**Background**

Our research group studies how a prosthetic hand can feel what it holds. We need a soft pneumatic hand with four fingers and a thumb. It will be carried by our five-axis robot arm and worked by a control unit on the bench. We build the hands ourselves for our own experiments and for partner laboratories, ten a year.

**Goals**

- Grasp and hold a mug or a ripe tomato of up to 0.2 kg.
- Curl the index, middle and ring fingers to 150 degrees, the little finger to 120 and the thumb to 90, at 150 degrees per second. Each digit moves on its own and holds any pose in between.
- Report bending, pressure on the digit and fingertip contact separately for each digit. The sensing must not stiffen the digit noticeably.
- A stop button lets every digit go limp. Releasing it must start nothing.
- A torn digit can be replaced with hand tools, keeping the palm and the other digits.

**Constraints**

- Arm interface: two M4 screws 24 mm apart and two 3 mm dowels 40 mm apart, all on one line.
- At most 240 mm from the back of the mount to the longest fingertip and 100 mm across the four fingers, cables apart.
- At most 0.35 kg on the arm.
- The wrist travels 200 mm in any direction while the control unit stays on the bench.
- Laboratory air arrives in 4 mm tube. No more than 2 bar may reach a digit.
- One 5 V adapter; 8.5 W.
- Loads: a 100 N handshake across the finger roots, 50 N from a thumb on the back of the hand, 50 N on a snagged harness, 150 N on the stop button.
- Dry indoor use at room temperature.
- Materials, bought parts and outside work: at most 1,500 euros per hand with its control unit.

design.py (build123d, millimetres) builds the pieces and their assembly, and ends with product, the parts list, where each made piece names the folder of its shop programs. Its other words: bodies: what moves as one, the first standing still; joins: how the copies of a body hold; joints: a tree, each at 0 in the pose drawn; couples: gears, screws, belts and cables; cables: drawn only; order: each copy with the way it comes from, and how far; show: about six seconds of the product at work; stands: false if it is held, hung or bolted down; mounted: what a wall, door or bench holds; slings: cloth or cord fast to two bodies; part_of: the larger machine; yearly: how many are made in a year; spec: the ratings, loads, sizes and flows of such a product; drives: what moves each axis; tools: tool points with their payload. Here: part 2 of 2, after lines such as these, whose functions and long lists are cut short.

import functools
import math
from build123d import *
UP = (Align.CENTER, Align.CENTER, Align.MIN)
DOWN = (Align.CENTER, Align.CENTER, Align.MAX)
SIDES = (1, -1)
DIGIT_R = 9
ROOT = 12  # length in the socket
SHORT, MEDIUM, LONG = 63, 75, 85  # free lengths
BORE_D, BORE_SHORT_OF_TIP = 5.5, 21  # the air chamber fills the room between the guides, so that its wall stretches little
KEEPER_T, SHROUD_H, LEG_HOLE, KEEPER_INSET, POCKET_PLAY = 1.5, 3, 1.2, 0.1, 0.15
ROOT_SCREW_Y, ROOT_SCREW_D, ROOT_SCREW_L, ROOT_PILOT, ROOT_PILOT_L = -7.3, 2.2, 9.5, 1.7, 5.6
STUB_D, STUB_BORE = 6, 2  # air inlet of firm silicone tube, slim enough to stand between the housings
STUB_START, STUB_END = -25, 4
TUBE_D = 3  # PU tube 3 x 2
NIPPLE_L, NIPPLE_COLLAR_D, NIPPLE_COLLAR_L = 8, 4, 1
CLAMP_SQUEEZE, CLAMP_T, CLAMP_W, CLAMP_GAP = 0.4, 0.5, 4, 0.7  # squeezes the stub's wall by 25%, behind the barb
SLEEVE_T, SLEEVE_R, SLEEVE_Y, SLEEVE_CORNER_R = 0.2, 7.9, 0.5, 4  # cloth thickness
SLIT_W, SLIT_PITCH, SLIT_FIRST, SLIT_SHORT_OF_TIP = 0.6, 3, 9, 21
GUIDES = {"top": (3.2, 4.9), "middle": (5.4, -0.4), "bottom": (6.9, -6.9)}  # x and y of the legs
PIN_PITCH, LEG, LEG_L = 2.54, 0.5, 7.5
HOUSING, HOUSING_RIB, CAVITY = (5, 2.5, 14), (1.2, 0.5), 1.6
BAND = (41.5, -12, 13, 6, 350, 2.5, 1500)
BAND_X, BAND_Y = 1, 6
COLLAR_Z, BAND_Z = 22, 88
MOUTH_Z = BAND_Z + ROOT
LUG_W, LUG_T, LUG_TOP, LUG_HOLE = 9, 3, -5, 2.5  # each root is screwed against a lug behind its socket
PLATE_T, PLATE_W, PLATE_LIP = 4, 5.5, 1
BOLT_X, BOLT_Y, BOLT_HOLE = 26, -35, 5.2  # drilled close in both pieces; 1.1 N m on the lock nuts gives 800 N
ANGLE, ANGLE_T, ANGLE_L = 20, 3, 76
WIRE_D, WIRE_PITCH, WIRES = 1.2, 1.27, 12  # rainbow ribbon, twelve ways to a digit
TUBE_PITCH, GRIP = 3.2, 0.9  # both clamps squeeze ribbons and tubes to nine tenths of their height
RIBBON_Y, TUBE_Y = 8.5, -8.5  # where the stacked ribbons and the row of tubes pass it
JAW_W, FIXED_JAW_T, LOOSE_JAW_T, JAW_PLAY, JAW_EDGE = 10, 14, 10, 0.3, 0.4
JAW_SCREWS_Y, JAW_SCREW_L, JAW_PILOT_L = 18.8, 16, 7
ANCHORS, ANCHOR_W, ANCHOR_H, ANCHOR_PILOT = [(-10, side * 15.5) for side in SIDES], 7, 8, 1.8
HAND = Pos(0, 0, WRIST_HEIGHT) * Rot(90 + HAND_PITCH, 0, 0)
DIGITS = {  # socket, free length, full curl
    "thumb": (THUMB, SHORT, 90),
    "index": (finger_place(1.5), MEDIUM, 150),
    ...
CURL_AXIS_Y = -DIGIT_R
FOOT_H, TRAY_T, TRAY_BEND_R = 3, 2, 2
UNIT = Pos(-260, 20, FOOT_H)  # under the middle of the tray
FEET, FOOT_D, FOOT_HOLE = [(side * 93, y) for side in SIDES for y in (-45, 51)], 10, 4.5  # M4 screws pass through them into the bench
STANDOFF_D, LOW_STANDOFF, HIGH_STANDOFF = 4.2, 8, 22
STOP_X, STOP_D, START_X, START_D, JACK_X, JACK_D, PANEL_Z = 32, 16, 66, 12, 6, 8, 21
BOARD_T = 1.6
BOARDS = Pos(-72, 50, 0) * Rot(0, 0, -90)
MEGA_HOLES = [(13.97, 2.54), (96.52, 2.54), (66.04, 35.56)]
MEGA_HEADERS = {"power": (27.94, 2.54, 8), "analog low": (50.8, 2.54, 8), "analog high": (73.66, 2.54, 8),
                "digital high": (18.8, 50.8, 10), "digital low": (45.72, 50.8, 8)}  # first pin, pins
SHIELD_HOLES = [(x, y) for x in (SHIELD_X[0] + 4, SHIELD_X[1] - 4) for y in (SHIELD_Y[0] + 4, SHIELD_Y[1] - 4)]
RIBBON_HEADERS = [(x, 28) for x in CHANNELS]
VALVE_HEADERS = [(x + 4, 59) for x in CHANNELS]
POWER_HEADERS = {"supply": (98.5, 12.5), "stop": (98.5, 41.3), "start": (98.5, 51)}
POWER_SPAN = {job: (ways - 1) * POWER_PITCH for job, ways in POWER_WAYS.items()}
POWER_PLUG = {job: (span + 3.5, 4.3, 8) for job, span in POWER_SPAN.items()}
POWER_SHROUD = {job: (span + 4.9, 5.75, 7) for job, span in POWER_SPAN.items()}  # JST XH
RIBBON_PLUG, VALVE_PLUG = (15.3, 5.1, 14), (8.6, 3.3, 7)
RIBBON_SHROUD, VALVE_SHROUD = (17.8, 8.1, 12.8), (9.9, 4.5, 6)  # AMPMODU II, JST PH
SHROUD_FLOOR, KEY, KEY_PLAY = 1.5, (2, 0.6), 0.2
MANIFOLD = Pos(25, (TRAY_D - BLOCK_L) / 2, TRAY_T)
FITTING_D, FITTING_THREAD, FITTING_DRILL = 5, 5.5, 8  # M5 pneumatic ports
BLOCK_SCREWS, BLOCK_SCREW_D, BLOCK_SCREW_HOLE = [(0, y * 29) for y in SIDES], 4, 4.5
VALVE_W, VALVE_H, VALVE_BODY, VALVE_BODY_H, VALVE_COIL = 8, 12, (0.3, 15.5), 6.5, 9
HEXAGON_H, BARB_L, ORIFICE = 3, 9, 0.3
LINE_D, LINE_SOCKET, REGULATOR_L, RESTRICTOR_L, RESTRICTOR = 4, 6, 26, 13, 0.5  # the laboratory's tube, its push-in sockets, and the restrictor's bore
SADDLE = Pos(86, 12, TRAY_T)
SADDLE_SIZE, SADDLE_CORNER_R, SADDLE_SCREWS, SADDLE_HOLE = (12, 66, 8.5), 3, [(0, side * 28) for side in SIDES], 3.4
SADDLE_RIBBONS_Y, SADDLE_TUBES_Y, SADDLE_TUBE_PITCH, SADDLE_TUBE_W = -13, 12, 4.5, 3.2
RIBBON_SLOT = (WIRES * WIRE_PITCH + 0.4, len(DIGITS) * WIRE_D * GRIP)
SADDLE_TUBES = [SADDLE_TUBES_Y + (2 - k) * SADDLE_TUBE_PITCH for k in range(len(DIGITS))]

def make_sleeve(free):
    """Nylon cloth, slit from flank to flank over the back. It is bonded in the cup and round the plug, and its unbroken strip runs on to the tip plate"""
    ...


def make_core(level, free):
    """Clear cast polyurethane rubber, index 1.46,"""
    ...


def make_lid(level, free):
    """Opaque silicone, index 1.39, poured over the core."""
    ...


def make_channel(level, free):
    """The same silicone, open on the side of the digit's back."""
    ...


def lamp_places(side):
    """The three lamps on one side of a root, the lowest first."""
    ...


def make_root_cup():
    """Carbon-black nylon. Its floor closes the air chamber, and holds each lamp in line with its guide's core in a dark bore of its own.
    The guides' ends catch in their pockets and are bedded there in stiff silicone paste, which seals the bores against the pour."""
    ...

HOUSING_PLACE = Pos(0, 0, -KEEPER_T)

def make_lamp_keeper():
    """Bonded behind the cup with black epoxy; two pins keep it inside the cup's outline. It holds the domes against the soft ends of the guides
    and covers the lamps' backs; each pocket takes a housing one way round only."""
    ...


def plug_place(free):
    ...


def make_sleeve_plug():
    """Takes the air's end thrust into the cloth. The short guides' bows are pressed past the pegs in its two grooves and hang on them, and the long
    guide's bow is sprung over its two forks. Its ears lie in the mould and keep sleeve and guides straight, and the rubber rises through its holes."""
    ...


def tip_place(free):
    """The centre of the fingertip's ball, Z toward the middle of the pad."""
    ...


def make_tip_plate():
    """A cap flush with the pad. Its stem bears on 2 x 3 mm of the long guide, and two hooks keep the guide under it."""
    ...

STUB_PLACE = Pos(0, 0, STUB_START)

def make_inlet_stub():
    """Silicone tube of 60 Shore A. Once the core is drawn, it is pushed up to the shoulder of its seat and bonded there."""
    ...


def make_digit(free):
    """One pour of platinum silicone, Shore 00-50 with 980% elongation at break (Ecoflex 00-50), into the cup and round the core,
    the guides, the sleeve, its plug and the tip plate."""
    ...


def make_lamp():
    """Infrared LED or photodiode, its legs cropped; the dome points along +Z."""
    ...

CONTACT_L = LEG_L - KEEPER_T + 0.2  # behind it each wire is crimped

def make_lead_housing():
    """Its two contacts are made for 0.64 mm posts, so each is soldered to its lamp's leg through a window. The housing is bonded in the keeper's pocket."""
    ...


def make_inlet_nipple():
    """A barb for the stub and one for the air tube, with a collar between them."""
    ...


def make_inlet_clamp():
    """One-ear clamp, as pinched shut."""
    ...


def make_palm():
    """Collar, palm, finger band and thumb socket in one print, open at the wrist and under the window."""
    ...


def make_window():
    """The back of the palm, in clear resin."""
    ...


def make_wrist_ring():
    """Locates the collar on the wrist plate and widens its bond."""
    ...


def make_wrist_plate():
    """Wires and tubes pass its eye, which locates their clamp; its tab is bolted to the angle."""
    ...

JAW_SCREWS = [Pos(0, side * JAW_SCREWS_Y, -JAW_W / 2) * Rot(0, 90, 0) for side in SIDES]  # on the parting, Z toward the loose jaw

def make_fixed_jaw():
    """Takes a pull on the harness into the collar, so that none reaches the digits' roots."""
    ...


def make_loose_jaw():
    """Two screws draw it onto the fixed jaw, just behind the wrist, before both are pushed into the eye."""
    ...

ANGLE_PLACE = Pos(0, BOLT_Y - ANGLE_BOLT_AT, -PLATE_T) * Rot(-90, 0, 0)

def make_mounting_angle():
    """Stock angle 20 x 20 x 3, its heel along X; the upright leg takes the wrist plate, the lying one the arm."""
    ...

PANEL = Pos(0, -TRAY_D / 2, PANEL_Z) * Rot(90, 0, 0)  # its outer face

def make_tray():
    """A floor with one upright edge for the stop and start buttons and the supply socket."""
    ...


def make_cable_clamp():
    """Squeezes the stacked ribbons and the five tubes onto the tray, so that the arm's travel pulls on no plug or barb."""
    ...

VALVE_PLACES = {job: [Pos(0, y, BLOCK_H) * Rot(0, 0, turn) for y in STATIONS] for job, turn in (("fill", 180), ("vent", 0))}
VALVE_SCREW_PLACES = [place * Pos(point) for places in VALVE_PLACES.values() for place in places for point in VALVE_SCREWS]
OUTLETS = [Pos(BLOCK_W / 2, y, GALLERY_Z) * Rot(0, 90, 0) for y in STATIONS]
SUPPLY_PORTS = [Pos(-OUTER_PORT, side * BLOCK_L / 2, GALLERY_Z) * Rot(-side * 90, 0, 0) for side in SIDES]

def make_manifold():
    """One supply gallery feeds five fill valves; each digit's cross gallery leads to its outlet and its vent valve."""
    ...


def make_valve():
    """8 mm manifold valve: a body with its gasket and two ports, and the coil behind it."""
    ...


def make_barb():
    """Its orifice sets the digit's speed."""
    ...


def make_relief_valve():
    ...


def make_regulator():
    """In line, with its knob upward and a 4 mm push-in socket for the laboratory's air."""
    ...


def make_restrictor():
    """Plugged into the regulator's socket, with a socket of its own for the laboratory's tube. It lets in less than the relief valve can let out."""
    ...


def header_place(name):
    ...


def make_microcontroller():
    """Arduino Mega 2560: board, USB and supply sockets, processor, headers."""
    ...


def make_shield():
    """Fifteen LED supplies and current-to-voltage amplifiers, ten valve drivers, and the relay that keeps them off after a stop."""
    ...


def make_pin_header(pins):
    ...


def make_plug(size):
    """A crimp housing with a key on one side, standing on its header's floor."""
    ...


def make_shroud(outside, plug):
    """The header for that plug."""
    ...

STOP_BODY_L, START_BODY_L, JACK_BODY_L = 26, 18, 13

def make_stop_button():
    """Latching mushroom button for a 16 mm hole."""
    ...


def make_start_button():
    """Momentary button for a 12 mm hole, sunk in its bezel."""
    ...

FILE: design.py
def make_jack():
    with BuildPart() as jack:
        Cylinder(JACK_D / 2, 8, align=DOWN)
        Cylinder(3.25, JACK_BODY_L, align=DOWN)
        Cylinder(5, 2, align=UP)
        with Locations((0, 0, 2)):
            Cylinder(2.8, 9, align=DOWN, mode=Mode.SUBTRACT)
            Cylinder(1, 9, align=DOWN)
    return jack.part


# ================================================================ standard parts
def make_screw(d, length, head_d, head_h, key, button=False):
    """Socket cap or button head screw."""
    with BuildPart() as screw:
        Cylinder(head_d / 2, head_h, align=UP)
        chamfer(screw.edges().sort_by(Axis.Z)[-1], head_h * (0.7 if button else 0.1))
        Cylinder(d / 2, length, align=DOWN)
        with BuildSketch(Plane.XY.offset(head_h)):
            RegularPolygon(key / 2, 6, major_radius=False)
        extrude(amount=-0.55 * head_h, mode=Mode.SUBTRACT)
    return screw.part


def make_tapping_screw(d, length, head_d, head_h):
    """Pan head, for plastics."""
    with BuildPart() as screw:
        Cylinder(head_d / 2, head_h, align=UP)
        fillet(screw.edges().sort_by(Axis.Z)[-1], 0.4 * head_h)
        Cylinder(d / 2, length - 0.8 * d, align=DOWN)
        with Locations((0, 0, -length)):
            Cone(0.1 * d, d / 2, 0.8 * d, align=UP)
        with Locations((0, 0, head_h)), PolarLocations(0, 2, angular_range=180):
            Box(d, 0.2 * d, head_h / 2, align=DOWN, mode=Mode.SUBTRACT)
    return screw.part


def make_clinch_nut():
    with BuildPart() as nut:
        Cylinder(6.3 / 2, 1.5, align=UP)
        Cylinder(STANDOFF_D / 2, 0.9, align=DOWN)
        Cylinder(3 / 2, 2 * TRAY_T, mode=Mode.SUBTRACT)
    return nut.part


def make_nut(d, flats, height):
    with BuildPart() as nut:
        with BuildSketch():
            RegularPolygon(flats / 2, 6, major_radius=False)
            Circle(d / 2, mode=Mode.SUBTRACT)
        extrude(amount=height)
    return nut.part


def make_lock_nut(d, flats, height, overall):
    with BuildPart() as nut:
        add(make_nut(d, flats, height))
        with Locations((0, 0, height)):
            Cone(0.47 * flats, 0.4 * flats, overall - height, align=UP)
        Cylinder(d / 2, overall, align=UP, mode=Mode.SUBTRACT)
    return nut.part


def make_bush(bore, outside, height):
    """Washer, standoff or foot."""
    with BuildPart() as bush:
        Cylinder(outside / 2, height, align=UP)
        Cylinder(bore / 2, height, align=UP, mode=Mode.SUBTRACT)
    return bush.part


# ================================================================ places
SOCKETS = {name: HAND * place for name, (place, _, _) in DIGITS.items()}
WASHER_T, BOLT_L = 1, 16
BOLTS = [HAND * Pos(side * BOLT_X, BOLT_Y, 0) for side in SIDES]
# Each bolt has a washer on the wrist plate. The thumb's has its head there, and the little finger's its nut.
ON_WASHER, ON_ANGLE = Pos(0, 0, WASHER_T), Pos(0, 0, -PLATE_T - ANGLE_T) * Rot(180, 0, 0)
MEGA = UNIT * BOARDS * Pos(0, 0, LOW_STANDOFF)
SHIELD = UNIT * BOARDS * Pos(0, 0, HIGH_STANDOFF)
BLOCK = UNIT * MANIFOLD
RIBBON_SOCKETS = [SHIELD * Pos(*point, BOARD_T) for point in RIBBON_HEADERS]
VALVE_SOCKETS = [SHIELD * Pos(*point, BOARD_T) for point in VALVE_HEADERS]
POWER_SOCKETS = {job: SHIELD * Pos(*point, BOARD_T) * Rot(0, 0, 90) for job, point in POWER_HEADERS.items()}
STOP_PLACE, START_PLACE, JACK_PLACE = (UNIT * PANEL * Pos(x, 0, 0) for x in (STOP_X, START_X, JACK_X))
BEHIND_PANEL = Pos(0, 0, -TRAY_T) * Rot(180, 0, 0)


def of_length(free, piece):
    """A copy of the piece in each digit of that length."""
    return [SOCKETS[name] * piece for name, (_, length, _) in DIGITS.items() if length == free]


if __name__ == "__main__":
    lamp, housing, tip_plate, clamp, valve = make_lamp(), make_lead_housing(), make_tip_plate(), make_inlet_clamp(), make_valve()
    bolt, washer, nut = make_screw(5, BOLT_L, 8.5, 5, 4), make_bush(5.3, 10, WASHER_T), make_lock_nut(5, 8, 4.7, 6.2)
    valve_screw, block_screw, board_screw = make_screw(1.6, 10, 3, 1.6, 1.5), make_screw(4, 10, 7.6, 2.2, 2.5, True), make_screw(3, 6, 5.7, 1.65, 2, True)
    cup, keeper, plug, stub, nipple = make_root_cup(), make_lamp_keeper(), make_sleeve_plug(), make_inlet_stub(), make_inlet_nipple()
    root_screw, clamp_screw = make_tapping_screw(ROOT_SCREW_D, ROOT_SCREW_L, 4.2, 1.8), make_screw(3, 12, 5.7, 1.65, 2, True)
    jaw_screw = make_tapping_screw(ROOT_SCREW_D, JAW_SCREW_L, 4.2, 1.8)
    low_standoff, high_standoff = make_bush(3, STANDOFF_D, LOW_STANDOFF), make_bush(3, STANDOFF_D, HIGH_STANDOFF)
    assembly = Compound(children=[
        HAND * make_palm(),  # Palm-1
        HAND * make_window(),  # Window-1
        HAND * make_wrist_ring(),  # Wrist ring-1
        HAND * Pos(0, 0, -PLATE_T) * make_wrist_plate(),  # Wrist plate-1
        HAND * make_fixed_jaw(),  # Harness clamp fixed jaw-1
        HAND * make_loose_jaw(),  # Harness clamp loose jaw-1
        *[HAND * place * Pos(0, 0, LOOSE_JAW_T) * jaw_screw for place in JAW_SCREWS],  # Jaw screw
        *[HAND * Pos(*at, -JAW_W) * Rot(180, 0, 0) * jaw_screw for at in ANCHORS],  # Jaw screw
        HAND * ANGLE_PLACE * make_mounting_angle(),  # Mounting angle-1
        *[place * seat * bolt for place, seat in zip(BOLTS, (ON_WASHER, ON_ANGLE))],  # Wrist bolt
        *[place * washer for place in BOLTS],  # Wrist washer
        *[place * seat * nut for place, seat in zip(BOLTS, (ON_ANGLE, ON_WASHER))],  # Wrist nut
        *of_length(SHORT, make_digit(SHORT)),  # Silicone digit casting short
        *of_length(SHORT, make_sleeve(SHORT)),  # Nylon fabric sleeve short
        *of_length(SHORT, make_channel("top", SHORT)),  # Optical waveguide top channel short
        *of_length(SHORT, make_core("top", SHORT)),  # Optical waveguide top core short
        *of_length(SHORT, make_lid("top", SHORT)),  # Optical waveguide top lid short
        *of_length(SHORT, make_channel("middle", SHORT)),  # Optical waveguide middle channel short
        *of_length(SHORT, make_core("middle", SHORT)),  # Optical waveguide middle core short
        *of_length(SHORT, make_lid("middle", SHORT)),  # Optical waveguide middle lid short
        *of_length(SHORT, make_channel("bottom", SHORT)),  # Optical waveguide bottom channel short
        *of_length(SHORT, make_core("bottom", SHORT)),  # Optical waveguide bottom core short
        *of_length(SHORT, make_lid("bottom", SHORT)),  # Optical waveguide bottom lid short
        *of_length(MEDIUM, make_digit(MEDIUM)),  # Silicone digit casting medium
        *of_length(MEDIUM, make_sleeve(MEDIUM)),  # Nylon fabric sleeve medium
        *of_length(MEDIUM, make_channel("top", MEDIUM)),  # Optical waveguide top channel medium
        *of_length(MEDIUM, make_core("top", MEDIUM)),  # Optical waveguide top core medium
        *of_length(MEDIUM, make_lid("top", MEDIUM)),  # Optical waveguide top lid medium
        *of_length(MEDIUM, make_channel("middle", MEDIUM)),  # Optical waveguide middle channel medium
        *of_length(MEDIUM, make_core("middle", MEDIUM)),  # Optical waveguide middle core medium
        *of_length(MEDIUM, make_lid("middle", MEDIUM)),  # Optical waveguide middle lid medium
        *of_length(MEDIUM, make_channel("bottom", MEDIUM)),  # Optical waveguide bottom channel medium
        *of_length(MEDIUM, make_core("bottom", MEDIUM)),  # Optical waveguide bottom core medium
        *of_length(MEDIUM, make_lid("bottom", MEDIUM)),  # Optical waveguide bottom lid medium
        *of_length(LONG, make_digit(LONG)),  # Silicone digit casting long
        *of_length(LONG, make_sleeve(LONG)),  # Nylon fabric sleeve long
        *of_length(LONG, make_channel("top", LONG)),  # Optical waveguide top channel long
        *of_length(LONG, make_core("top", LONG)),  # Optical waveguide top core long
        *of_length(LONG, make_lid("top", LONG)),  # Optical waveguide top lid long
        *of_length(LONG, make_channel("middle", LONG)),  # Optical waveguide middle channel long
        *of_length(LONG, make_core("middle", LONG)),  # Optical waveguide middle core long
        *of_length(LONG, make_lid("middle", LONG)),  # Optical waveguide middle lid long
        *of_length(LONG, make_channel("bottom", LONG)),  # Optical waveguide bottom channel long
        *of_length(LONG, make_core("bottom", LONG)),  # Optical waveguide bottom core long
        *of_length(LONG, make_lid("bottom", LONG)),  # Optical waveguide bottom lid long
        *[SOCKETS[name] * tip_place(free) * tip_plate for name, (_, free, _) in DIGITS.items()],  # Tip plate
        *[SOCKETS[name] * plug_place(free) * plug for name, (_, free, _) in DIGITS.items()],  # Sleeve plug
        *[socket * cup for socket in SOCKETS.values()],  # Root cup
        *[socket * keeper for socket in SOCKETS.values()],  # Lamp keeper
        *[socket * Pos(0, ROOT_SCREW_Y, -ROOT - KEEPER_T - LUG_T) * Rot(180, 0, 0) * root_screw for socket in SOCKETS.values()],  # Root screw
        *[socket * place * lamp for socket in SOCKETS.values() for place in lamp_places(1)],  # LED
        *[socket * place * lamp for socket in SOCKETS.values() for place in lamp_places(-1)],  # Photodiode
        *[socket * place * HOUSING_PLACE * housing for side in SIDES for socket in SOCKETS.values() for place in lamp_places(side)],  # Lead housing
        *[socket * STUB_PLACE * stub for socket in SOCKETS.values()],  # Inlet stub
        *[socket * STUB_PLACE * Pos(0, 0, -NIPPLE_COLLAR_L / 2) * nipple for socket in SOCKETS.values()],  # Inlet nipple

        *[socket * STUB_PLACE * Pos(0, 0, CLAMP_GAP) * clamp for socket in SOCKETS.values()],  # Inlet clamp
        UNIT * make_tray(),  # Tray-1
        *[UNIT * Pos(*point, -FOOT_H) * make_bush(FOOT_HOLE, FOOT_D, FOOT_H) for point in FEET],  # Foot
        *[UNIT * BOARDS * Pos(point) * low_standoff for point in MEGA_HOLES],  # Low standoff
        *[UNIT * BOARDS * Pos(point) * high_standoff for point in SHIELD_HOLES],  # High standoff
        UNIT * SADDLE * make_cable_clamp(),  # Cable clamp-1
        *[UNIT * SADDLE * Pos(*point, -TRAY_T) * Rot(180, 0, 0) * make_clinch_nut() for point in SADDLE_SCREWS],  # Clinch nut
        *[UNIT * SADDLE * Pos(*point, SADDLE_SIZE[2]) * clamp_screw for point in SADDLE_SCREWS],  # Clamp screw
        MEGA * make_microcontroller(),  # Microcontroller-1
        SHIELD * make_shield(),  # Shield-1
        *[place * Pos(*point, BOARD_T) * board_screw for place, holes in ((MEGA, MEGA_HOLES), (SHIELD, SHIELD_HOLES)) for point in holes],  # Board screw
        *[SHIELD * header_place(name) * make_pin_header(8) for name, (_, _, pins) in MEGA_HEADERS.items() if pins == 8],  # Eight pin header
        SHIELD * header_place("digital high") * make_pin_header(10),  # Ten pin header-1
        *[place * make_shroud(RIBBON_SHROUD, RIBBON_PLUG) for place in RIBBON_SOCKETS],  # Ribbon header
        *[place * make_plug(RIBBON_PLUG) for place in RIBBON_SOCKETS],  # Ribbon plug
        *[place * make_shroud(VALVE_SHROUD, VALVE_PLUG) for place in VALVE_SOCKETS],  # Valve header
        *[place * make_plug(VALVE_PLUG) for place in VALVE_SOCKETS],  # Valve plug
        POWER_SOCKETS["supply"] * make_shroud(POWER_SHROUD["supply"], POWER_PLUG["supply"]),  # Supply header-1
        POWER_SOCKETS["supply"] * make_plug(POWER_PLUG["supply"]),  # Supply plug-1
        POWER_SOCKETS["stop"] * make_shroud(POWER_SHROUD["stop"], POWER_PLUG["stop"]),  # Stop header-1
        POWER_SOCKETS["stop"] * make_plug(POWER_PLUG["stop"]),  # Stop plug-1
        POWER_SOCKETS["start"] * make_shroud(POWER_SHROUD["start"], POWER_PLUG["start"]),  # Power header-1
        POWER_SOCKETS["start"] * make_plug(POWER_PLUG["start"]),  # Power plug-1
        STOP_PLACE * make_stop_button(),  # Stop button-1
        STOP_PLACE * BEHIND_PANEL * make_nut(STOP_D, 19, 3),  # Button nut-1
        START_PLACE * make_start_button(),  # Start button-1
        START_PLACE * BEHIND_PANEL * make_nut(START_D, 14, 2),  # Start button nut-1
        JACK_PLACE * make_jack(),  # Supply socket-1
        JACK_PLACE * BEHIND_PANEL * make_nut(JACK_D, 13, 4),  # Socket nut-1
        BLOCK * make_manifold(),  # Manifold-1
        *[BLOCK * Pos(*point, -TRAY_T) * Rot(180, 0, 0) * block_screw for point in BLOCK_SCREWS],  # Manifold screw
        *[BLOCK * place * valve for place in VALVE_PLACES["fill"]],  # Fill valve
        *[BLOCK * place * valve for place in VALVE_PLACES["vent"]],  # Vent valve
        *[BLOCK * place * Pos(0, 0, VALVE_BODY_H) * valve_screw for place in VALVE_SCREW_PLACES],  # Valve screw
        *[BLOCK * place * make_barb() for place in OUTLETS],  # Barb
        BLOCK * SUPPLY_PORTS[0] * make_regulator(),  # Regulator-1
        BLOCK * SUPPLY_PORTS[0] * Pos(0, 0, REGULATOR_L) * make_restrictor(),  # Restrictor-1
        BLOCK * SUPPLY_PORTS[1] * make_relief_valve(),  # Relief valve-1
    ])


# ================================================================ wires and tubes
# Between the harness clamp and the cable clamp, ribbons and tubes lie in one loose coil, which lets the wrist travel 250 mm any way
RAINBOW = ["#7a4526", "#d8281e", "#f07c1a", "#f2d21e", "#2c9a48", "#2456c8", "#8a4cb8", "#8c8c90", "#f0f0f0", "#1c1c1e"]
# In the palm each ribbon lies in a slack bow: a point, its heading and the direction of its width.
IN_PALM = {"thumb": [((6, 4, 30), (-1, 0.2, -0.1), (0, 1, 0)), ((-6, 8, 17), (0.1, 0, -1), (0, 1, 0))],
           "index": [((14, 13, 46), (0, 0, -1), (1, 0, 0)), ((15, 6, 26), (-0.4, -0.1, -1), (0.5, 1, 0))],
           "middle": [((7, 17, 44), (0, 0, -1), (1, 0, 0)), ((2, 2, 22), (-0.1, 0, -1), (0.5, 1, 0))],
           "ring": [((-7, 17, 44), (0, 0, -1), (1, 0, 0)), ((-5, 2, 22), (0.1, 0, -1), (-0.5, 1, 0))],
           "little": [((-14, 13, 46), (0, 0, -1), (1, 0, 0)), ((-17, 6, 26), (0.4, -0.1, -1), (-0.5, 1, 0))]}
POLES = [(1, "#d8281e"), (-1, "#1c1c1e")]  # side and colour of a plus and a minus core
WORLD = Location()
# The ribbons' way: a point, their heading and the direction of their width. Thumb and index first loop out on the thumb's side.
THUMB_LOOP = [((30, -8, -22), (1, -1, -0.4), (1, 1, 0)), ((44, -22, -37), (0, -0.5, -1), (0, 1, 0)), ((24, -26, -52), (-1, 0, 0), (0, 1, 0))]
LEAVING_WRIST = ((-44, -26, -47), (-1, -0.6, -0.3), (0, 1, 0))
RIBBON_COIL = [((-84, 98, 80), (-0.6, 0.8, -0.6), (0, 0, 1)), ((-135, 178, 46), (-0.1, 1, -0.25), (0, 0, 1)), ((-92, 232, 30), (1, 0, -0.2), (0, 0, 1)),
               ((-42, 150, 12), (0, -1, -0.1), (0, 0, 1)), ((-85, 38, 10), (-0.8, -0.7, 0), (0.3, -0.3, 1))]
TUBE_COIL = [((-168, 110, 20), (-0.1, 1, -0.35)), ((-130, 165, 5), (1, 0, -0.1)), ((-84, 108, 2), (0, -1, 0)), ((-128, 46, 4), (-1, -0.2, 0.05))]


def point(place, *at):
    return [round(v, 2) for v in (place * Pos(at)).position]


def way(place, *along):
    return [round(v, 3) for v in ((place * Pos(along)).position - place.position).normalized()]


def mark(place, at, along):
    """A point of a cable and its direction there."""
    return ["palm", point(place, *at), way(place, *along)]


def in_ribbon(place, station, s, layer):
    """The mark of a wire that lies so far across its ribbon, and so far from the middle of the stack."""
    at, along, across = (Vector(v) for v in station)
    normal = along.cross(across).normalized()
    return mark(place, tuple(at + normal.cross(along.normalized()) * s + normal * layer), tuple(along))


def ribbon(k, name):
    """From the six housings at a root, under the window, through the harness clamp, round the coil and under the cable clamp, to the digit's plug.
    Ways 1 to 6 are the bottom, each with its return first, so that the two weaker signals lie between returns; 7 to 12 are the LEDs."""
    socket, plug = SOCKETS[name], RIBBON_SOCKETS[k]
    leads = [socket * place * HOUSING_PLACE * Pos(-leg * PIN_PITCH / 2, 0, -HOUSING[2]) for place in lamp_places(-1) + lamp_places(1)[::-1] for leg in SIDES]
    layer, wires = (len(DIGITS) - 1) / 2 - k, []
    for j, lead in enumerate(leads):
        s = (j - (WIRES - 1) / 2) * WIRE_PITCH
        marks = [mark(lead, (0, 0, HOUSING[2] - CONTACT_L), (0, 0, -1)), mark(lead, (0, 0, 0), (0, 0, -1))]
        marks += [in_ribbon(HAND, station, s, 0) for station in IN_PALM[name]]
        marks += [mark(HAND, (layer * WIRE_D * GRIP, RIBBON_Y + s, z), (0, 0, -1)) for z in (0, -JAW_W)]
        if name in ("thumb", "index"):
            marks += [in_ribbon(HAND, station, s, 2 * layer - 3) for station in THUMB_LOOP]
        marks += [in_ribbon(HAND, LEAVING_WRIST, s, 2 * layer), *(in_ribbon(WORLD, station, s, 2 * layer) for station in RIBBON_COIL)]
        marks += [in_ribbon(UNIT * SADDLE, ((end * SADDLE_SIZE[0], SADDLE_RIBBONS_Y, RIBBON_SLOT[1] / 2), (-1, 0, 0), (0, -1, 0)), s, layer * WIRE_D * GRIP)
                  for end in (1, -0.6)]
        marks += [in_ribbon(UNIT * SADDLE, ((-36, SADDLE_RIBBONS_Y, 48), (-1, 0, 1.2), (0, -1, 0)), s, 2 * layer), mark(plug, (s, 26, 38 + 2 * layer), (0, -1, -0.1)),
                  mark(plug, ((j // 2 + 0.5 - WIRES // 4) * PIN_PITCH, (j % 2 - 0.5) * PIN_PITCH, SHROUD_FLOOR + RIBBON_PLUG[2]), (0, 0, -1))]
        wires.append({"d": WIRE_D, "finish": RAINBOW[(j + 3 * k) % len(RAINBOW)] + " plastic", "through": marks})
    return wires


def air_tube(k, name):
    """From its nipple, along the floor of the palm, through the harness clamp, out toward the little finger's side, round the coil and under the cable clamp, onto its barb."""
    lane, barb, nipple = (len(DIGITS) - 1) / 2 - k, BLOCK * OUTLETS[::-1][k], SOCKETS[name] * STUB_PLACE
    on_floor = [] if name == "thumb" else [mark(HAND, (lane * 2 * TUBE_PITCH, TUBE_Y - TUBE_PITCH, COLLAR_Z), (-0.2 * lane, 0, -1))]
    marks = [mark(nipple, (0, 0, -NIPPLE_COLLAR_L), (0, 0, -1)), mark(nipple, (0, 0, -NIPPLE_L - NIPPLE_COLLAR_L), (0, 0, -1)), *on_floor,
             *(mark(HAND, (0, TUBE_Y + lane * TUBE_PITCH, z), (0, 0, -1)) for z in (0, -JAW_W)), mark(HAND, (-28, -24 - k, -40 + 3.2 * k), (-1, -0.6, 0.1)),
             mark(WORLD, (-84, 27 - 3.5 * k, 82 - 2 * k), (-1, 0.15, -0.65)), mark(WORLD, (-128, 46 - 5 * k, 50 - k), (-1, 0.5, -0.8)),
             *(in_ribbon(WORLD, (*station, (0, 0, 1)), 0, lane * SADDLE_TUBE_PITCH) for station in TUBE_COIL),
             *(mark(UNIT * SADDLE, (end * SADDLE_SIZE[0], SADDLE_TUBES[k], TUBE_D * GRIP / 2), (-1, 0, 0)) for end in (1, -0.6)),
             mark(barb, (0, 0, BARB_L), (0, 0, -1)), mark(barb, (0, 0, HEXAGON_H), (0, 0, -1))]
    return {"d": TUBE_D, "finish": "#7f9fe6 plastic", "through": marks}


def valve_lead(k, job, side, colour):
    """One of the two cores from a coil to its half of the digit's valve plug."""
    coil, plug = BLOCK * VALVE_PLACES[job][::-1][k], VALVE_SOCKETS[k]
    way_of = 1 if job == "fill" else -1
    x = 2 * way_of - side
    marks = [mark(coil, (VALVE_BODY[1] + VALVE_COIL / 2, -side * way_of, VALVE_H), (0, 0, 1)), mark(plug, (x, 9 if job == "fill" else 25, 20), (0, -1, 0)),
             mark(plug, (x, 0, SHROUD_FLOOR + VALVE_PLUG[2]), (0, 0, -1))]
    return {"d": 1, "finish": colour + " plastic", "through": marks}


def panel_lead(part, length, job, aside, side, colour):
    """One core of AWG 22 (0.33 mm2, the largest that a JST XH contact takes) from the back of the supply socket or a button to its plug."""
    plug = POWER_SOCKETS[job]
    marks = [mark(part, (side * 2, 0, -length), (0, 0, -1)), mark(part, (side * 2, 14, -length - 8), (-0.3, 1, 0)),
             mark(plug, (12, aside - side * 1.25, 20), (-1, 0, 0)), mark(plug, (side * POWER_SPAN[job] / 2, 0, SHROUD_FLOOR + POWER_PLUG[job][2]), (0, 0, -1))]
    return {"d": 1.6, "finish": colour + " plastic", "through": marks}


# ================================================================ the product
AIR_BAR, RELIEF_BAR = 1.4, 1.5  # the regulator is trimmed up from 1 bar to where the free little finger stops at its full curl, and locked
LENGTHS = {SHORT: "short", MEDIUM: "medium", LONG: "long"}
RATED = {SHORT: 0.05, MEDIUM: 0.06, LONG: 0.07}  # N m
CLADDING = "#c8503c silicone rubber"
GUIDE_PARTS = {"channel": ("silicone", CLADDING), "core": ("rubber", "clear"), "lid": ("silicone", CLADDING)}


def copy_in(name, piece):
    """The copy of a piece that comes in three lengths, in the named digit."""
    free = DIGITS[name][1]
    return f"{piece} {LENGTHS[free]}-{[n for n, (_, length, _) in DIGITS.items() if length == free].index(name) + 1}"


def copies(piece, count, first=1):
    return [f"{piece}-{n}" for n in range(first, first + count)]


def both_ends(piece, n):
    """The copies at the LED's and at the photodiode's end of the n-th guide."""
    return [f"{piece}-{n}", f"{piece}-{n + len(GUIDES) * len(DIGITS)}"]


def made(name, material, finish, **more):
    return {name: {"folder": name.lower().replace(" ", "_"), "material": material, "finish": finish, **more}}


def bought(name, what, material, finish, grams, **more):
    return {name: {"bought": what, "material": material, "finish": finish, "grams": grams, **more}}


def thread(male, d, pitch, start, end):
    return {"male": male, "d": d, "pitch": pitch, "from": [0, 0, start], "to": [0, 0, end]}


def put(names, place=WORLD, side=(0, 0, 1), travel=30):
    return {"put": names if isinstance(names, list) else [names], "from": way(place, *side), "travel": travel}


def poured(name):
    return {"put": [name], "in_place": "poured"}


M5_STUD = [thread(True, FITTING_D, 0.8, 0, -4)]
pieces = {
    **made("Palm", "resin", "#8f9bcb plastic"), **made("Window", "resin", "clear"), **made("Tip plate", "resin", "#b4b0c4 plastic"),
    **made("Wrist ring", "acrylic", "clear"), **made("Wrist plate", "aluminium 5052-H32", "aluminium"), **made("Mounting angle", "aluminium 6063-T6", "aluminium"),
    **made("Tray", "aluminium 5052-H32", "aluminium"), **made("Manifold", "aluminium 6061-T6", "aluminium"), **made("Shield", "FR4", "green"),
    **made("Root cup", "PA12", "black plastic"), **made("Lamp keeper", "PA12", "black plastic"), **made("Sleeve plug", "resin", "clear"),
    **made("Cable clamp", "PA12", "black plastic"),
    **made("Harness clamp fixed jaw", "PA12", "black plastic"), **made("Harness clamp loose jaw", "PA12", "black plastic"),
    "Jaw screw": {"bought": f"TAPPING {ROOT_SCREW_D}x{JAW_SCREW_L}"},
    "Root screw": {"bought": f"TAPPING {ROOT_SCREW_D}x{ROOT_SCREW_L}"}, "Clamp screw": {"bought": "ISO7380 M3x12"}, "Clinch nut": {"bought": "CLINCH M3"},
    "Wrist bolt": {"bought": f"ISO4762 M5x{BOLT_L}", "finish": "blackened steel"}, "Wrist washer": {"bought": "ISO7089 M5"}, "Wrist nut": {"bought": "ISO7040 M5"},
    "Low standoff": {"bought": f"STANDOFF M3x{LOW_STANDOFF}"}, "High standoff": {"bought": f"STANDOFF M3x{HIGH_STANDOFF}"},
    "Board screw": {"bought": "ISO7380 M3x6"}, "Manifold screw": {"bought": "ISO7380 M4x10"}, "Valve screw": {"bought": "ISO4762 M1.6x10"},
    "Supply socket": {"bought": "JACK 5.5x2.1"}, "Socket nut": {"bought": "ISO4035 M8x1"},
    **bought("Foot", "self-adhesive rubber ring 10 x 4.5 x 3", "rubber", "black rubber", 0.2),
    **bought("LED", "infrared LED 875 nm, T-1, 1.3 V 0.05 W", "epoxy", "#c4c8dc plastic", 0.13),
    **bought("Photodiode", "PIN photodiode 900 nm, T-1", "epoxy", "#2a2a34 plastic", 0.13),
    **bought("Lead housing", "2-way crimp housing 2.54 mm with polarising rib and tinned contacts", "PA6", "black plastic", 0.25),
    **bought("Inlet stub", f"silicone tube {STUB_D} x {STUB_BORE}, 60 Shore A", "silicone", "translucent #ece4e4 silicone rubber", 0.7),
    **bought("Inlet nipple", "straight barbed connector for 2 mm bore", "brass C360", "brass", 0.4),
    **bought("Inlet clamp", "one-ear hose clip 6 mm", "stainless steel 304", "stainless steel", 0.4),
    **bought("Microcontroller", "Arduino Mega 2560 module 5 V", "FR4", "#14707e plastic", 37),
    **bought("Eight pin header", "pin header 1 x 8, 2.54 mm", "PA6", "black plastic", 0.6),
    **bought("Ten pin header", "pin header 1 x 10, 2.54 mm", "PA6", "black plastic", 0.7),
    **bought("Ribbon header", "shrouded header 2 x 6, 2.54 mm", "PA6", "black plastic", 1.4),
    **bought("Ribbon plug", "keyed crimp plug 2 x 6, 2.54 mm", "PA6", "black plastic", 1.5),
    **bought("Valve header", "JST PH header 4-way, 2 A", "PA6", "white plastic", 0.3),
    **bought("Valve plug", "JST PH plug 4-way, 2 A", "PA6", "white plastic", 0.3),
    **bought("Supply header", "JST XH header 4-way, 3 A", "PA6", "white plastic", 0.5),
    **bought("Supply plug", "JST XH plug 4-way, 3 A", "PA6", "white plastic", 0.5),
    **bought("Stop header", "JST XH header 3-way, 3 A", "PA6", "white plastic", 0.4),
    **bought("Stop plug", "JST XH plug 3-way, 3 A", "PA6", "white plastic", 0.4),
    **bought("Power header", "JST XH header 2-way, 3 A", "PA6", "white plastic", 0.3),
    **bought("Power plug", "JST XH plug 2-way, 3 A", "PA6", "white plastic", 0.3),
    **bought("Stop button", "latching stop button 16 mm, 1 NC, 3 A", "PC", "#c81e1e plastic", 14, threads=[thread(True, STOP_D, 1, 0, -12)]),
    **bought("Button nut", "panel nut M16 x 1", "PA6", "black plastic", 0.5, threads=[thread(False, STOP_D, 1, 0, 3)]),
    **bought("Start button", "momentary push button 12 mm, 1 NO, 1 A", "PC", "#2c9a48 plastic", 3, threads=[thread(True, START_D, 0.75, 0, -10)]),
    **bought("Start button nut", "panel nut M12 x 0.75", "brass C360", "nickel", 0.9, threads=[thread(False, START_D, 0.75, 0, 2)]),
    **bought("Fill valve", "2/2 manifold solenoid valve 8 mm, normally shut, 2 bar, 5 V 0.5 W", "PBT-GF30", "#2c2c30 plastic", 4.5),
    **bought("Vent valve", "2/2 manifold solenoid valve 8 mm, normally open, 2 bar, 5 V 0.5 W", "PBT-GF30", "#2c2c30 plastic", 4.5),
    **bought("Barb", f"barb fitting M5 for 3 x 2 tube, with {ORIFICE} mm orifice and sealing ring", "brass C360", "brass", 1.7, threads=M5_STUD),
    **bought("Regulator", f"miniature air regulator M5 with locking knob, set to {AIR_BAR} bar", "PBT-GF30", "#505458 plastic", 16, threads=M5_STUD),
    **bought("Restrictor", f"plug-in restrictor for {LINE_D} mm tube, {RESTRICTOR} mm orifice", "PBT-GF30", "#505458 plastic", 1.2),
    **bought("Relief valve", f"relief valve M5, opens at {RELIEF_BAR} bar, discharges 30 l/min at 2 bar", "brass C360", "brass", 5, threads=M5_STUD),
}
for size in LENGTHS.values():
    pieces |= made(f"Silicone digit casting {size}", "silicone", "translucent #e8c4c8 silicone rubber")
    pieces |= made(f"Nylon fabric sleeve {size}", "fabric", "white fabric")
    for level in GUIDES:
        for part, (material, finish) in GUIDE_PARTS.items():  # the core is a cast polyurethane rubber
            pieces |= made(f"Optical waveguide {level} {part} {size}", material, finish)

bodies, joints, couples, drives, slings, flows, fitting = {"palm": ["Palm-1"]}, [], [], [], [], [], {}
joins = [
    ["Window-1", "Palm-1", "glue"],  # two-sided tape
    ["Wrist ring-1", "Palm-1", "glue"], ["Wrist ring-1", "Wrist plate-1", "glue"], ["Palm-1", "Wrist plate-1", "glue"],  # gap-filling acrylic adhesive
]
order = [put("Mounting angle-1"), put("Wrist plate-1", HAND), put("Wrist bolt-2", HAND, (0, 0, -1)), put(copies("Wrist washer", 2), HAND),
         put(["Wrist bolt-1", "Wrist nut-2"], HAND), put("Wrist nut-1", HAND, (0, 0, -1)), put("Wrist ring-1", HAND), put("Palm-1", HAND)]

for k, (name, (_, free, curl)) in enumerate(DIGITS.items()):
    socket, digit, sleeve, plate = SOCKETS[name], copy_in(name, "Silicone digit casting"), copy_in(name, "Nylon fabric sleeve"), f"Tip plate-{k + 1}"
    guides = {level: [copy_in(name, f"Optical waveguide {level} {part}") for part in GUIDE_PARTS] for level in reversed(GUIDES)}
    cup, keeper, plug, stub, nipple, clip = (f"{piece}-{k + 1}" for piece in ("Root cup", "Lamp keeper", "Sleeve plug", "Inlet stub", "Inlet nipple", "Inlet clamp"))
    inserts = [sleeve, *(part for guide in guides.values() for part in guide)]
    half_way, bend_z = f"half-way cross-section of {name}", (SLIT_FIRST + free - SLIT_SHORT_OF_TIP) / 2
    bodies |= {f"{name} rubber": [digit, *inserts], f"{name} tip": [plate, plug]}
    hinge = {"type": "hinge", "on": "palm", "axis": way(socket, 1, 0, 0), "flexes": digit}
    joints += [{"name": half_way, "moves": f"{name} rubber", "at": point(socket, 0, SLEEVE_Y - SLEEVE_R, (SLIT_FIRST + bend_z) / 2), "range": [0, curl / 2], **hinge},
               {"name": name, "moves": f"{name} tip", "at": point(socket, 0, CURL_AXIS_Y, bend_z), "range": [0, curl], **hinge}]
    couples.append({"follows": half_way, "drive": name, "ratio": 0.5, "between": [digit, plate]})
    # The rubber keeps its volume and the sleeve its girth, so the chamber's air works on the whole section inside the sleeve, about the strip.
    # The peak torque is that of a digit held straight, and the rated one is still to spare at 45 degrees. The supply is the travel's limit:
    # with its fill valve left open, a free digit stops at about 120, 160 or 190 degrees, by its length. The barb's orifice sets the speed.
    drives.append({"joint": name, "by": [digit, plate], "rated": RATED[free], "peak": 0.17, "speed": 150, "brake": False})
    # Sleeve and guides don't hang free: they are cast in along their length and bend with the digit. Only the sleeve's strip is taut
    slings += [[insert, "palm", f"{name} tip"] for insert in inserts]
    flows.append({"of": "air", "bar": AIR_BAR, "in": point(socket, 0, 0, STUB_END + 0.5), "out": point(socket, 0, 0, free - BORE_SHORT_OF_TIP - 1), "bore": BORE_D})

    # Silicone sticks only to silicone: it holds the cloth by its weave, and cup, plug, plate and cores by their shape
    joins += [[digit, insert, "overmould"] for insert in (cup, sleeve, plug, plate)]
    joins.append([stub, digit, "glue"])  # silicone on silicone, with neutral-cure silicone adhesive; the seat is washed free of release agent first
    joins += [[sleeve, cup, "glue"], [sleeve, plug, "glue"], [keeper, cup, "glue"], [nipple, stub, "press"], [clip, stub, "clamp"]]
    optics, housings, laid_in = [], [], {}
    for n, (level, (channel, core, lid)) in enumerate(guides.items(), len(GUIDES) * k + 1):
        joins += [[core, channel, "overmould"], [lid, channel, "overmould"], [digit, channel, "overmould"], [digit, lid, "overmould"]]
        # Barbs, pegs and forks hold a guide at both ends. A drop of the core's own rubber, cured on each dome, carries its light and no load.
        joins += [[lid, cup, "snap"], [channel, plug, "snap"]]
        optics += [f"LED-{n}", f"Photodiode-{n}"]
        housings += both_ends("Lead housing", n)
        laid_in[level] = [{"group": f"{name} {level} guide", "steps": [put(channel), poured(core), poured(lid)]}, put(f"@{name} {level} guide", socket, travel=free + ROOT)]
    joins += [join for housing, optic in zip(housings, optics) for join in ([housing, optic, "solder"], [housing, keeper, "glue"])]
    # The lamps are seated and tried for light before the pour. Each digit is finished, wired and tested on the bench; its ribbon and tube
    # then go ahead of it through the socket.
    behind = (socket, (0, 0, -1))
    steps = [put(cup), *laid_in["top"], *laid_in["middle"], put(sleeve, socket, travel=free + ROOT), put(plug, socket),
             *laid_in["bottom"], put(plate, socket * tip_place(free)), put(optics, *behind), put(keeper, *behind),
             poured(digit), put(stub, *behind), put(clip, *behind), put(nipple, *behind), put(housings, *behind)]
    fitting[name] = [{"group": name, "steps": steps}, put(f"@{name}", socket, travel=40), put(f"Root screw-{k + 1}", *behind, MOUTH_Z + PLATE_T)]
# A long driver reaches each root screw through the wrist's eye. The thumb comes last, since its root lies behind the index finger's.
order += [*(step for name in reversed(DIGITS) for step in fitting[name]),
          {"group": "harness clamp", "steps": [put("Harness clamp fixed jaw-1"), put("Harness clamp loose jaw-1", HAND, (1, 0, 0)), put(copies("Jaw screw", 2), HAND, (1, 0, 0))]},
          put("@harness clamp", HAND, (0, 0, -1)), put(copies("Jaw screw", 2, 3), HAND, (0, 0, -1)), put("Window-1", HAND, (0, 1, 0))]

CLINCHED = [*copies("Low standoff", len(MEGA_HOLES)), *copies("High standoff", len(SHIELD_HOLES)), *copies("Clinch nut", len(SADDLE_SCREWS))]
PLUGS = [(f"{kind} plug-{n}", f"{kind} header-{n}") for kind, count in (("Ribbon", 5), ("Valve", 5), ("Supply", 1), ("Stop", 1), ("Power", 1)) for n in range(1, count + 1)]
SHIELD_PARTS = [*copies("Eight pin header", 4), "Ten pin header-1", *(header for _, header in PLUGS)]
# Standoffs and nuts clinch themselves into the tray, and the plugs hold by their spring contacts
joins += [*([part, "Shield-1", "solder"] for part in SHIELD_PARTS), *([part, "Tray-1", "press"] for part in CLINCHED),
          *([plug, header, "press"] for plug, header in PLUGS), *([foot, "Tray-1", "glue"] for foot in copies("Foot", len(FEET))),
          ["Restrictor-1", "Regulator-1", "press"]]  # gripped by the push-in socket
order += [
    put("Tray-1", travel=60), put(CLINCHED, side=(0, 0, -1)), put(copies("Foot", len(FEET)), side=(0, 0, -1)),
    put(["Stop button-1", "Start button-1", "Supply socket-1"], side=(0, -1, 0)), put(["Button nut-1", "Start button nut-1", "Socket nut-1"], side=(0, 1, 0)),
    {"group": "valve block", "steps": [
        put("Manifold-1"), put(copies("Barb", 5), side=(1, 0, 0)), put("Regulator-1", side=(0, 1, 0)), put("Restrictor-1", side=(0, 1, 0)), put("Relief valve-1", side=(0, -1, 0)),
        put(copies("Fill valve", 5)), put(copies("Vent valve", 5)), put(copies("Valve screw", len(VALVE_SCREW_PLACES)))]},
    put("@valve block"), put(copies("Manifold screw", 2), side=(0, 0, -1)),
    put("Microcontroller-1"), put(copies("Board screw", len(MEGA_HOLES))),
    {"group": "shield", "steps": [put("Shield-1"), put(SHIELD_PARTS[:5], side=(0, 0, -1)), put(SHIELD_PARTS[5:])]},
    put("@shield"), put(copies("Board screw", len(SHIELD_HOLES), len(MEGA_HOLES) + 1)), put([plug for plug, _ in PLUGS]),
    put("Cable clamp-1"), put(copies("Clamp screw", len(SADDLE_SCREWS))),
]

FINGERS = [name for name in DIGITS if name != "thumb"]
product = {
    "name": "Soft pneumatic prosthetic hand with optical waveguide sensing",
    "yearly": 10,
    "pieces": pieces, "bodies": bodies, "joins": joins, "joints": joints, "couples": couples, "slings": slings, "drives": drives, "order": order,
    # The payload is the hand's: in a grasp four fingers share it, with 0.05 N m each at the first slit. Hung on the tip of the straight
    # middle finger alone, as here, it asks 0.15 N m there: more than the finger has left when curled, less than it gives when straight.
    "tools": [{"on": "Tip plate-3", "at": point(SOCKETS["middle"] * tip_place(LONG), 0, 0, DIGIT_R), "payload_kg": 0.2}],
    # Air: laboratory line -> Restrictor -> Regulator (Relief valve on the same gallery) -> supply gallery -> a digit's Fill valve -> its cross gallery,
    #   Barb and tube -> its bore; its Vent valve lets the cross gallery out to the exhaust gallery. Both shut: the pose holds.
    #   A digit moves 3 to 5 degrees from one reading to the next; its fill valve is shut when its top guide reads the angle asked for.
    # +5V: earthed adapter 5 V 3 A -> Supply socket -> red and black cores -> J11 (4-way), resetting fuse F1 2.6 A and a clamping diode.
    #   It feeds 15 LEDs (37 mA each through 100 ohms, 0.56 A), which burn steadily; D12 switches them off by Q11 for a dark reading at rest.
    # +5V_LOGIC: +5V -> Schottky diode, so that USB feeds no LED or coil -> the microcontroller (0.1 A) and five quad amplifiers.
    # +5V_ARMED: +5V -> J12 (3-way) -> yellow cores -> Stop button (NC). J13 (2-way) -> green cores -> Start button (NO) pulls in relay K1 (28 mA) from it,
    #   and K1 holds itself by one contact.
    # +5V_VALVES: +5V_ARMED -> K1's other contact (2 A) -> ten coils, 0.1 A each, 1 A. A stop or a power cut shuts the fill valves, opens the
    #   vent valves and drops K1: every digit goes limp, and stays so when the button is released. A15 reads this rail; when it falls, the
    #   microcontroller drops its valve outputs and its move, so that after Start nothing closes without a new command.
    # Valves: D2 to D11 -> Q1 to Q10 (5 A) with flyback diodes -> J6 to J10 -> a red and a black core to each coil.
    # Sensors
    #   (1 pA bias, 4.7 Mohm, 4700 pF, and a trimmer that sets its 2.5 to 170 nA at rest to 2 V above a dark level of 1.4 V) -> A0 to A14 -> USB.
    #   Hum has 1.3 V of room each way; 0.1 pF to 230 V mains takes 1.15 V of it in the weakest channel. A reading is the mean of ten samples
    #   over one whole period of the mains (60 or 50 a second), which cancels the hum to 0.2% of that channel's signal.
    "cables": [
        *(wire for k, name in enumerate(DIGITS) for wire in ribbon(k, name)),
        # Hollow PU tubes, pushed onto a barb at each end
        *(air_tube(k, name) for k, name in enumerate(DIGITS)),
        *(valve_lead(k, job, *core) for k in range(len(DIGITS)) for job in VALVE_PLACES for core in POLES),
        *(panel_lead(JACK_PLACE, JACK_BODY_L, "supply", -6, *core) for core in POLES),
        *(panel_lead(STOP_PLACE, STOP_BODY_L, "stop", 4, side, "#f2d21e") for side in SIDES),
        *(panel_lead(START_PLACE, START_BODY_L, "start", 0, side, "#2c9a48") for side in SIDES),
    ],

    "show": [
        {"move": {"middle": 45}, "seconds": 0.7}, {"move": {"middle": 0}, "seconds": 0.6},
        {"move": {"little": 60, "ring": 45, "middle": 30, "index": 15}, "seconds": 0.9},
        {"move": {**{name: 90 for name in FINGERS}, "thumb": 60}, "seconds": 1.4},
        {"move": {**{name: 100 for name in FINGERS}, "thumb": 70}, "seconds": 1},
        {"move": {name: 0 for name in DIGITS}, "seconds": 1.4},
    ],
    "spec": {"grams": 650, "volts": 5, "watts": 8.5, "flows": flows, "loads": [
        {"on": "Palm-1", "newtons": 100, "way": way(HAND, 0, -1, 0), "at": point(HAND, BAND_X, BAND_Y + BAND[2], BAND_Z + ROOT / 2)},  # a handshake
        {"on": "Window-1", "newtons": 50, "way": way(HAND, 0, -1, 0)},  # the other's thumb
        {"on": "Stop button-1", "newtons": 150, "way": [0, 1, 0]},
        {"on": "Harness clamp fixed jaw-1", "newtons": 50, "way": way(HAND, 0, 0, -1)},  # a snagged harness
        {"in": "Manifold-1", "bar": RELIEF_BAR},
    ]},
    "stands": False, "mounted": ["Mounting angle-1", "Tray-1"], "part_of": "five-axis robot arm",
}
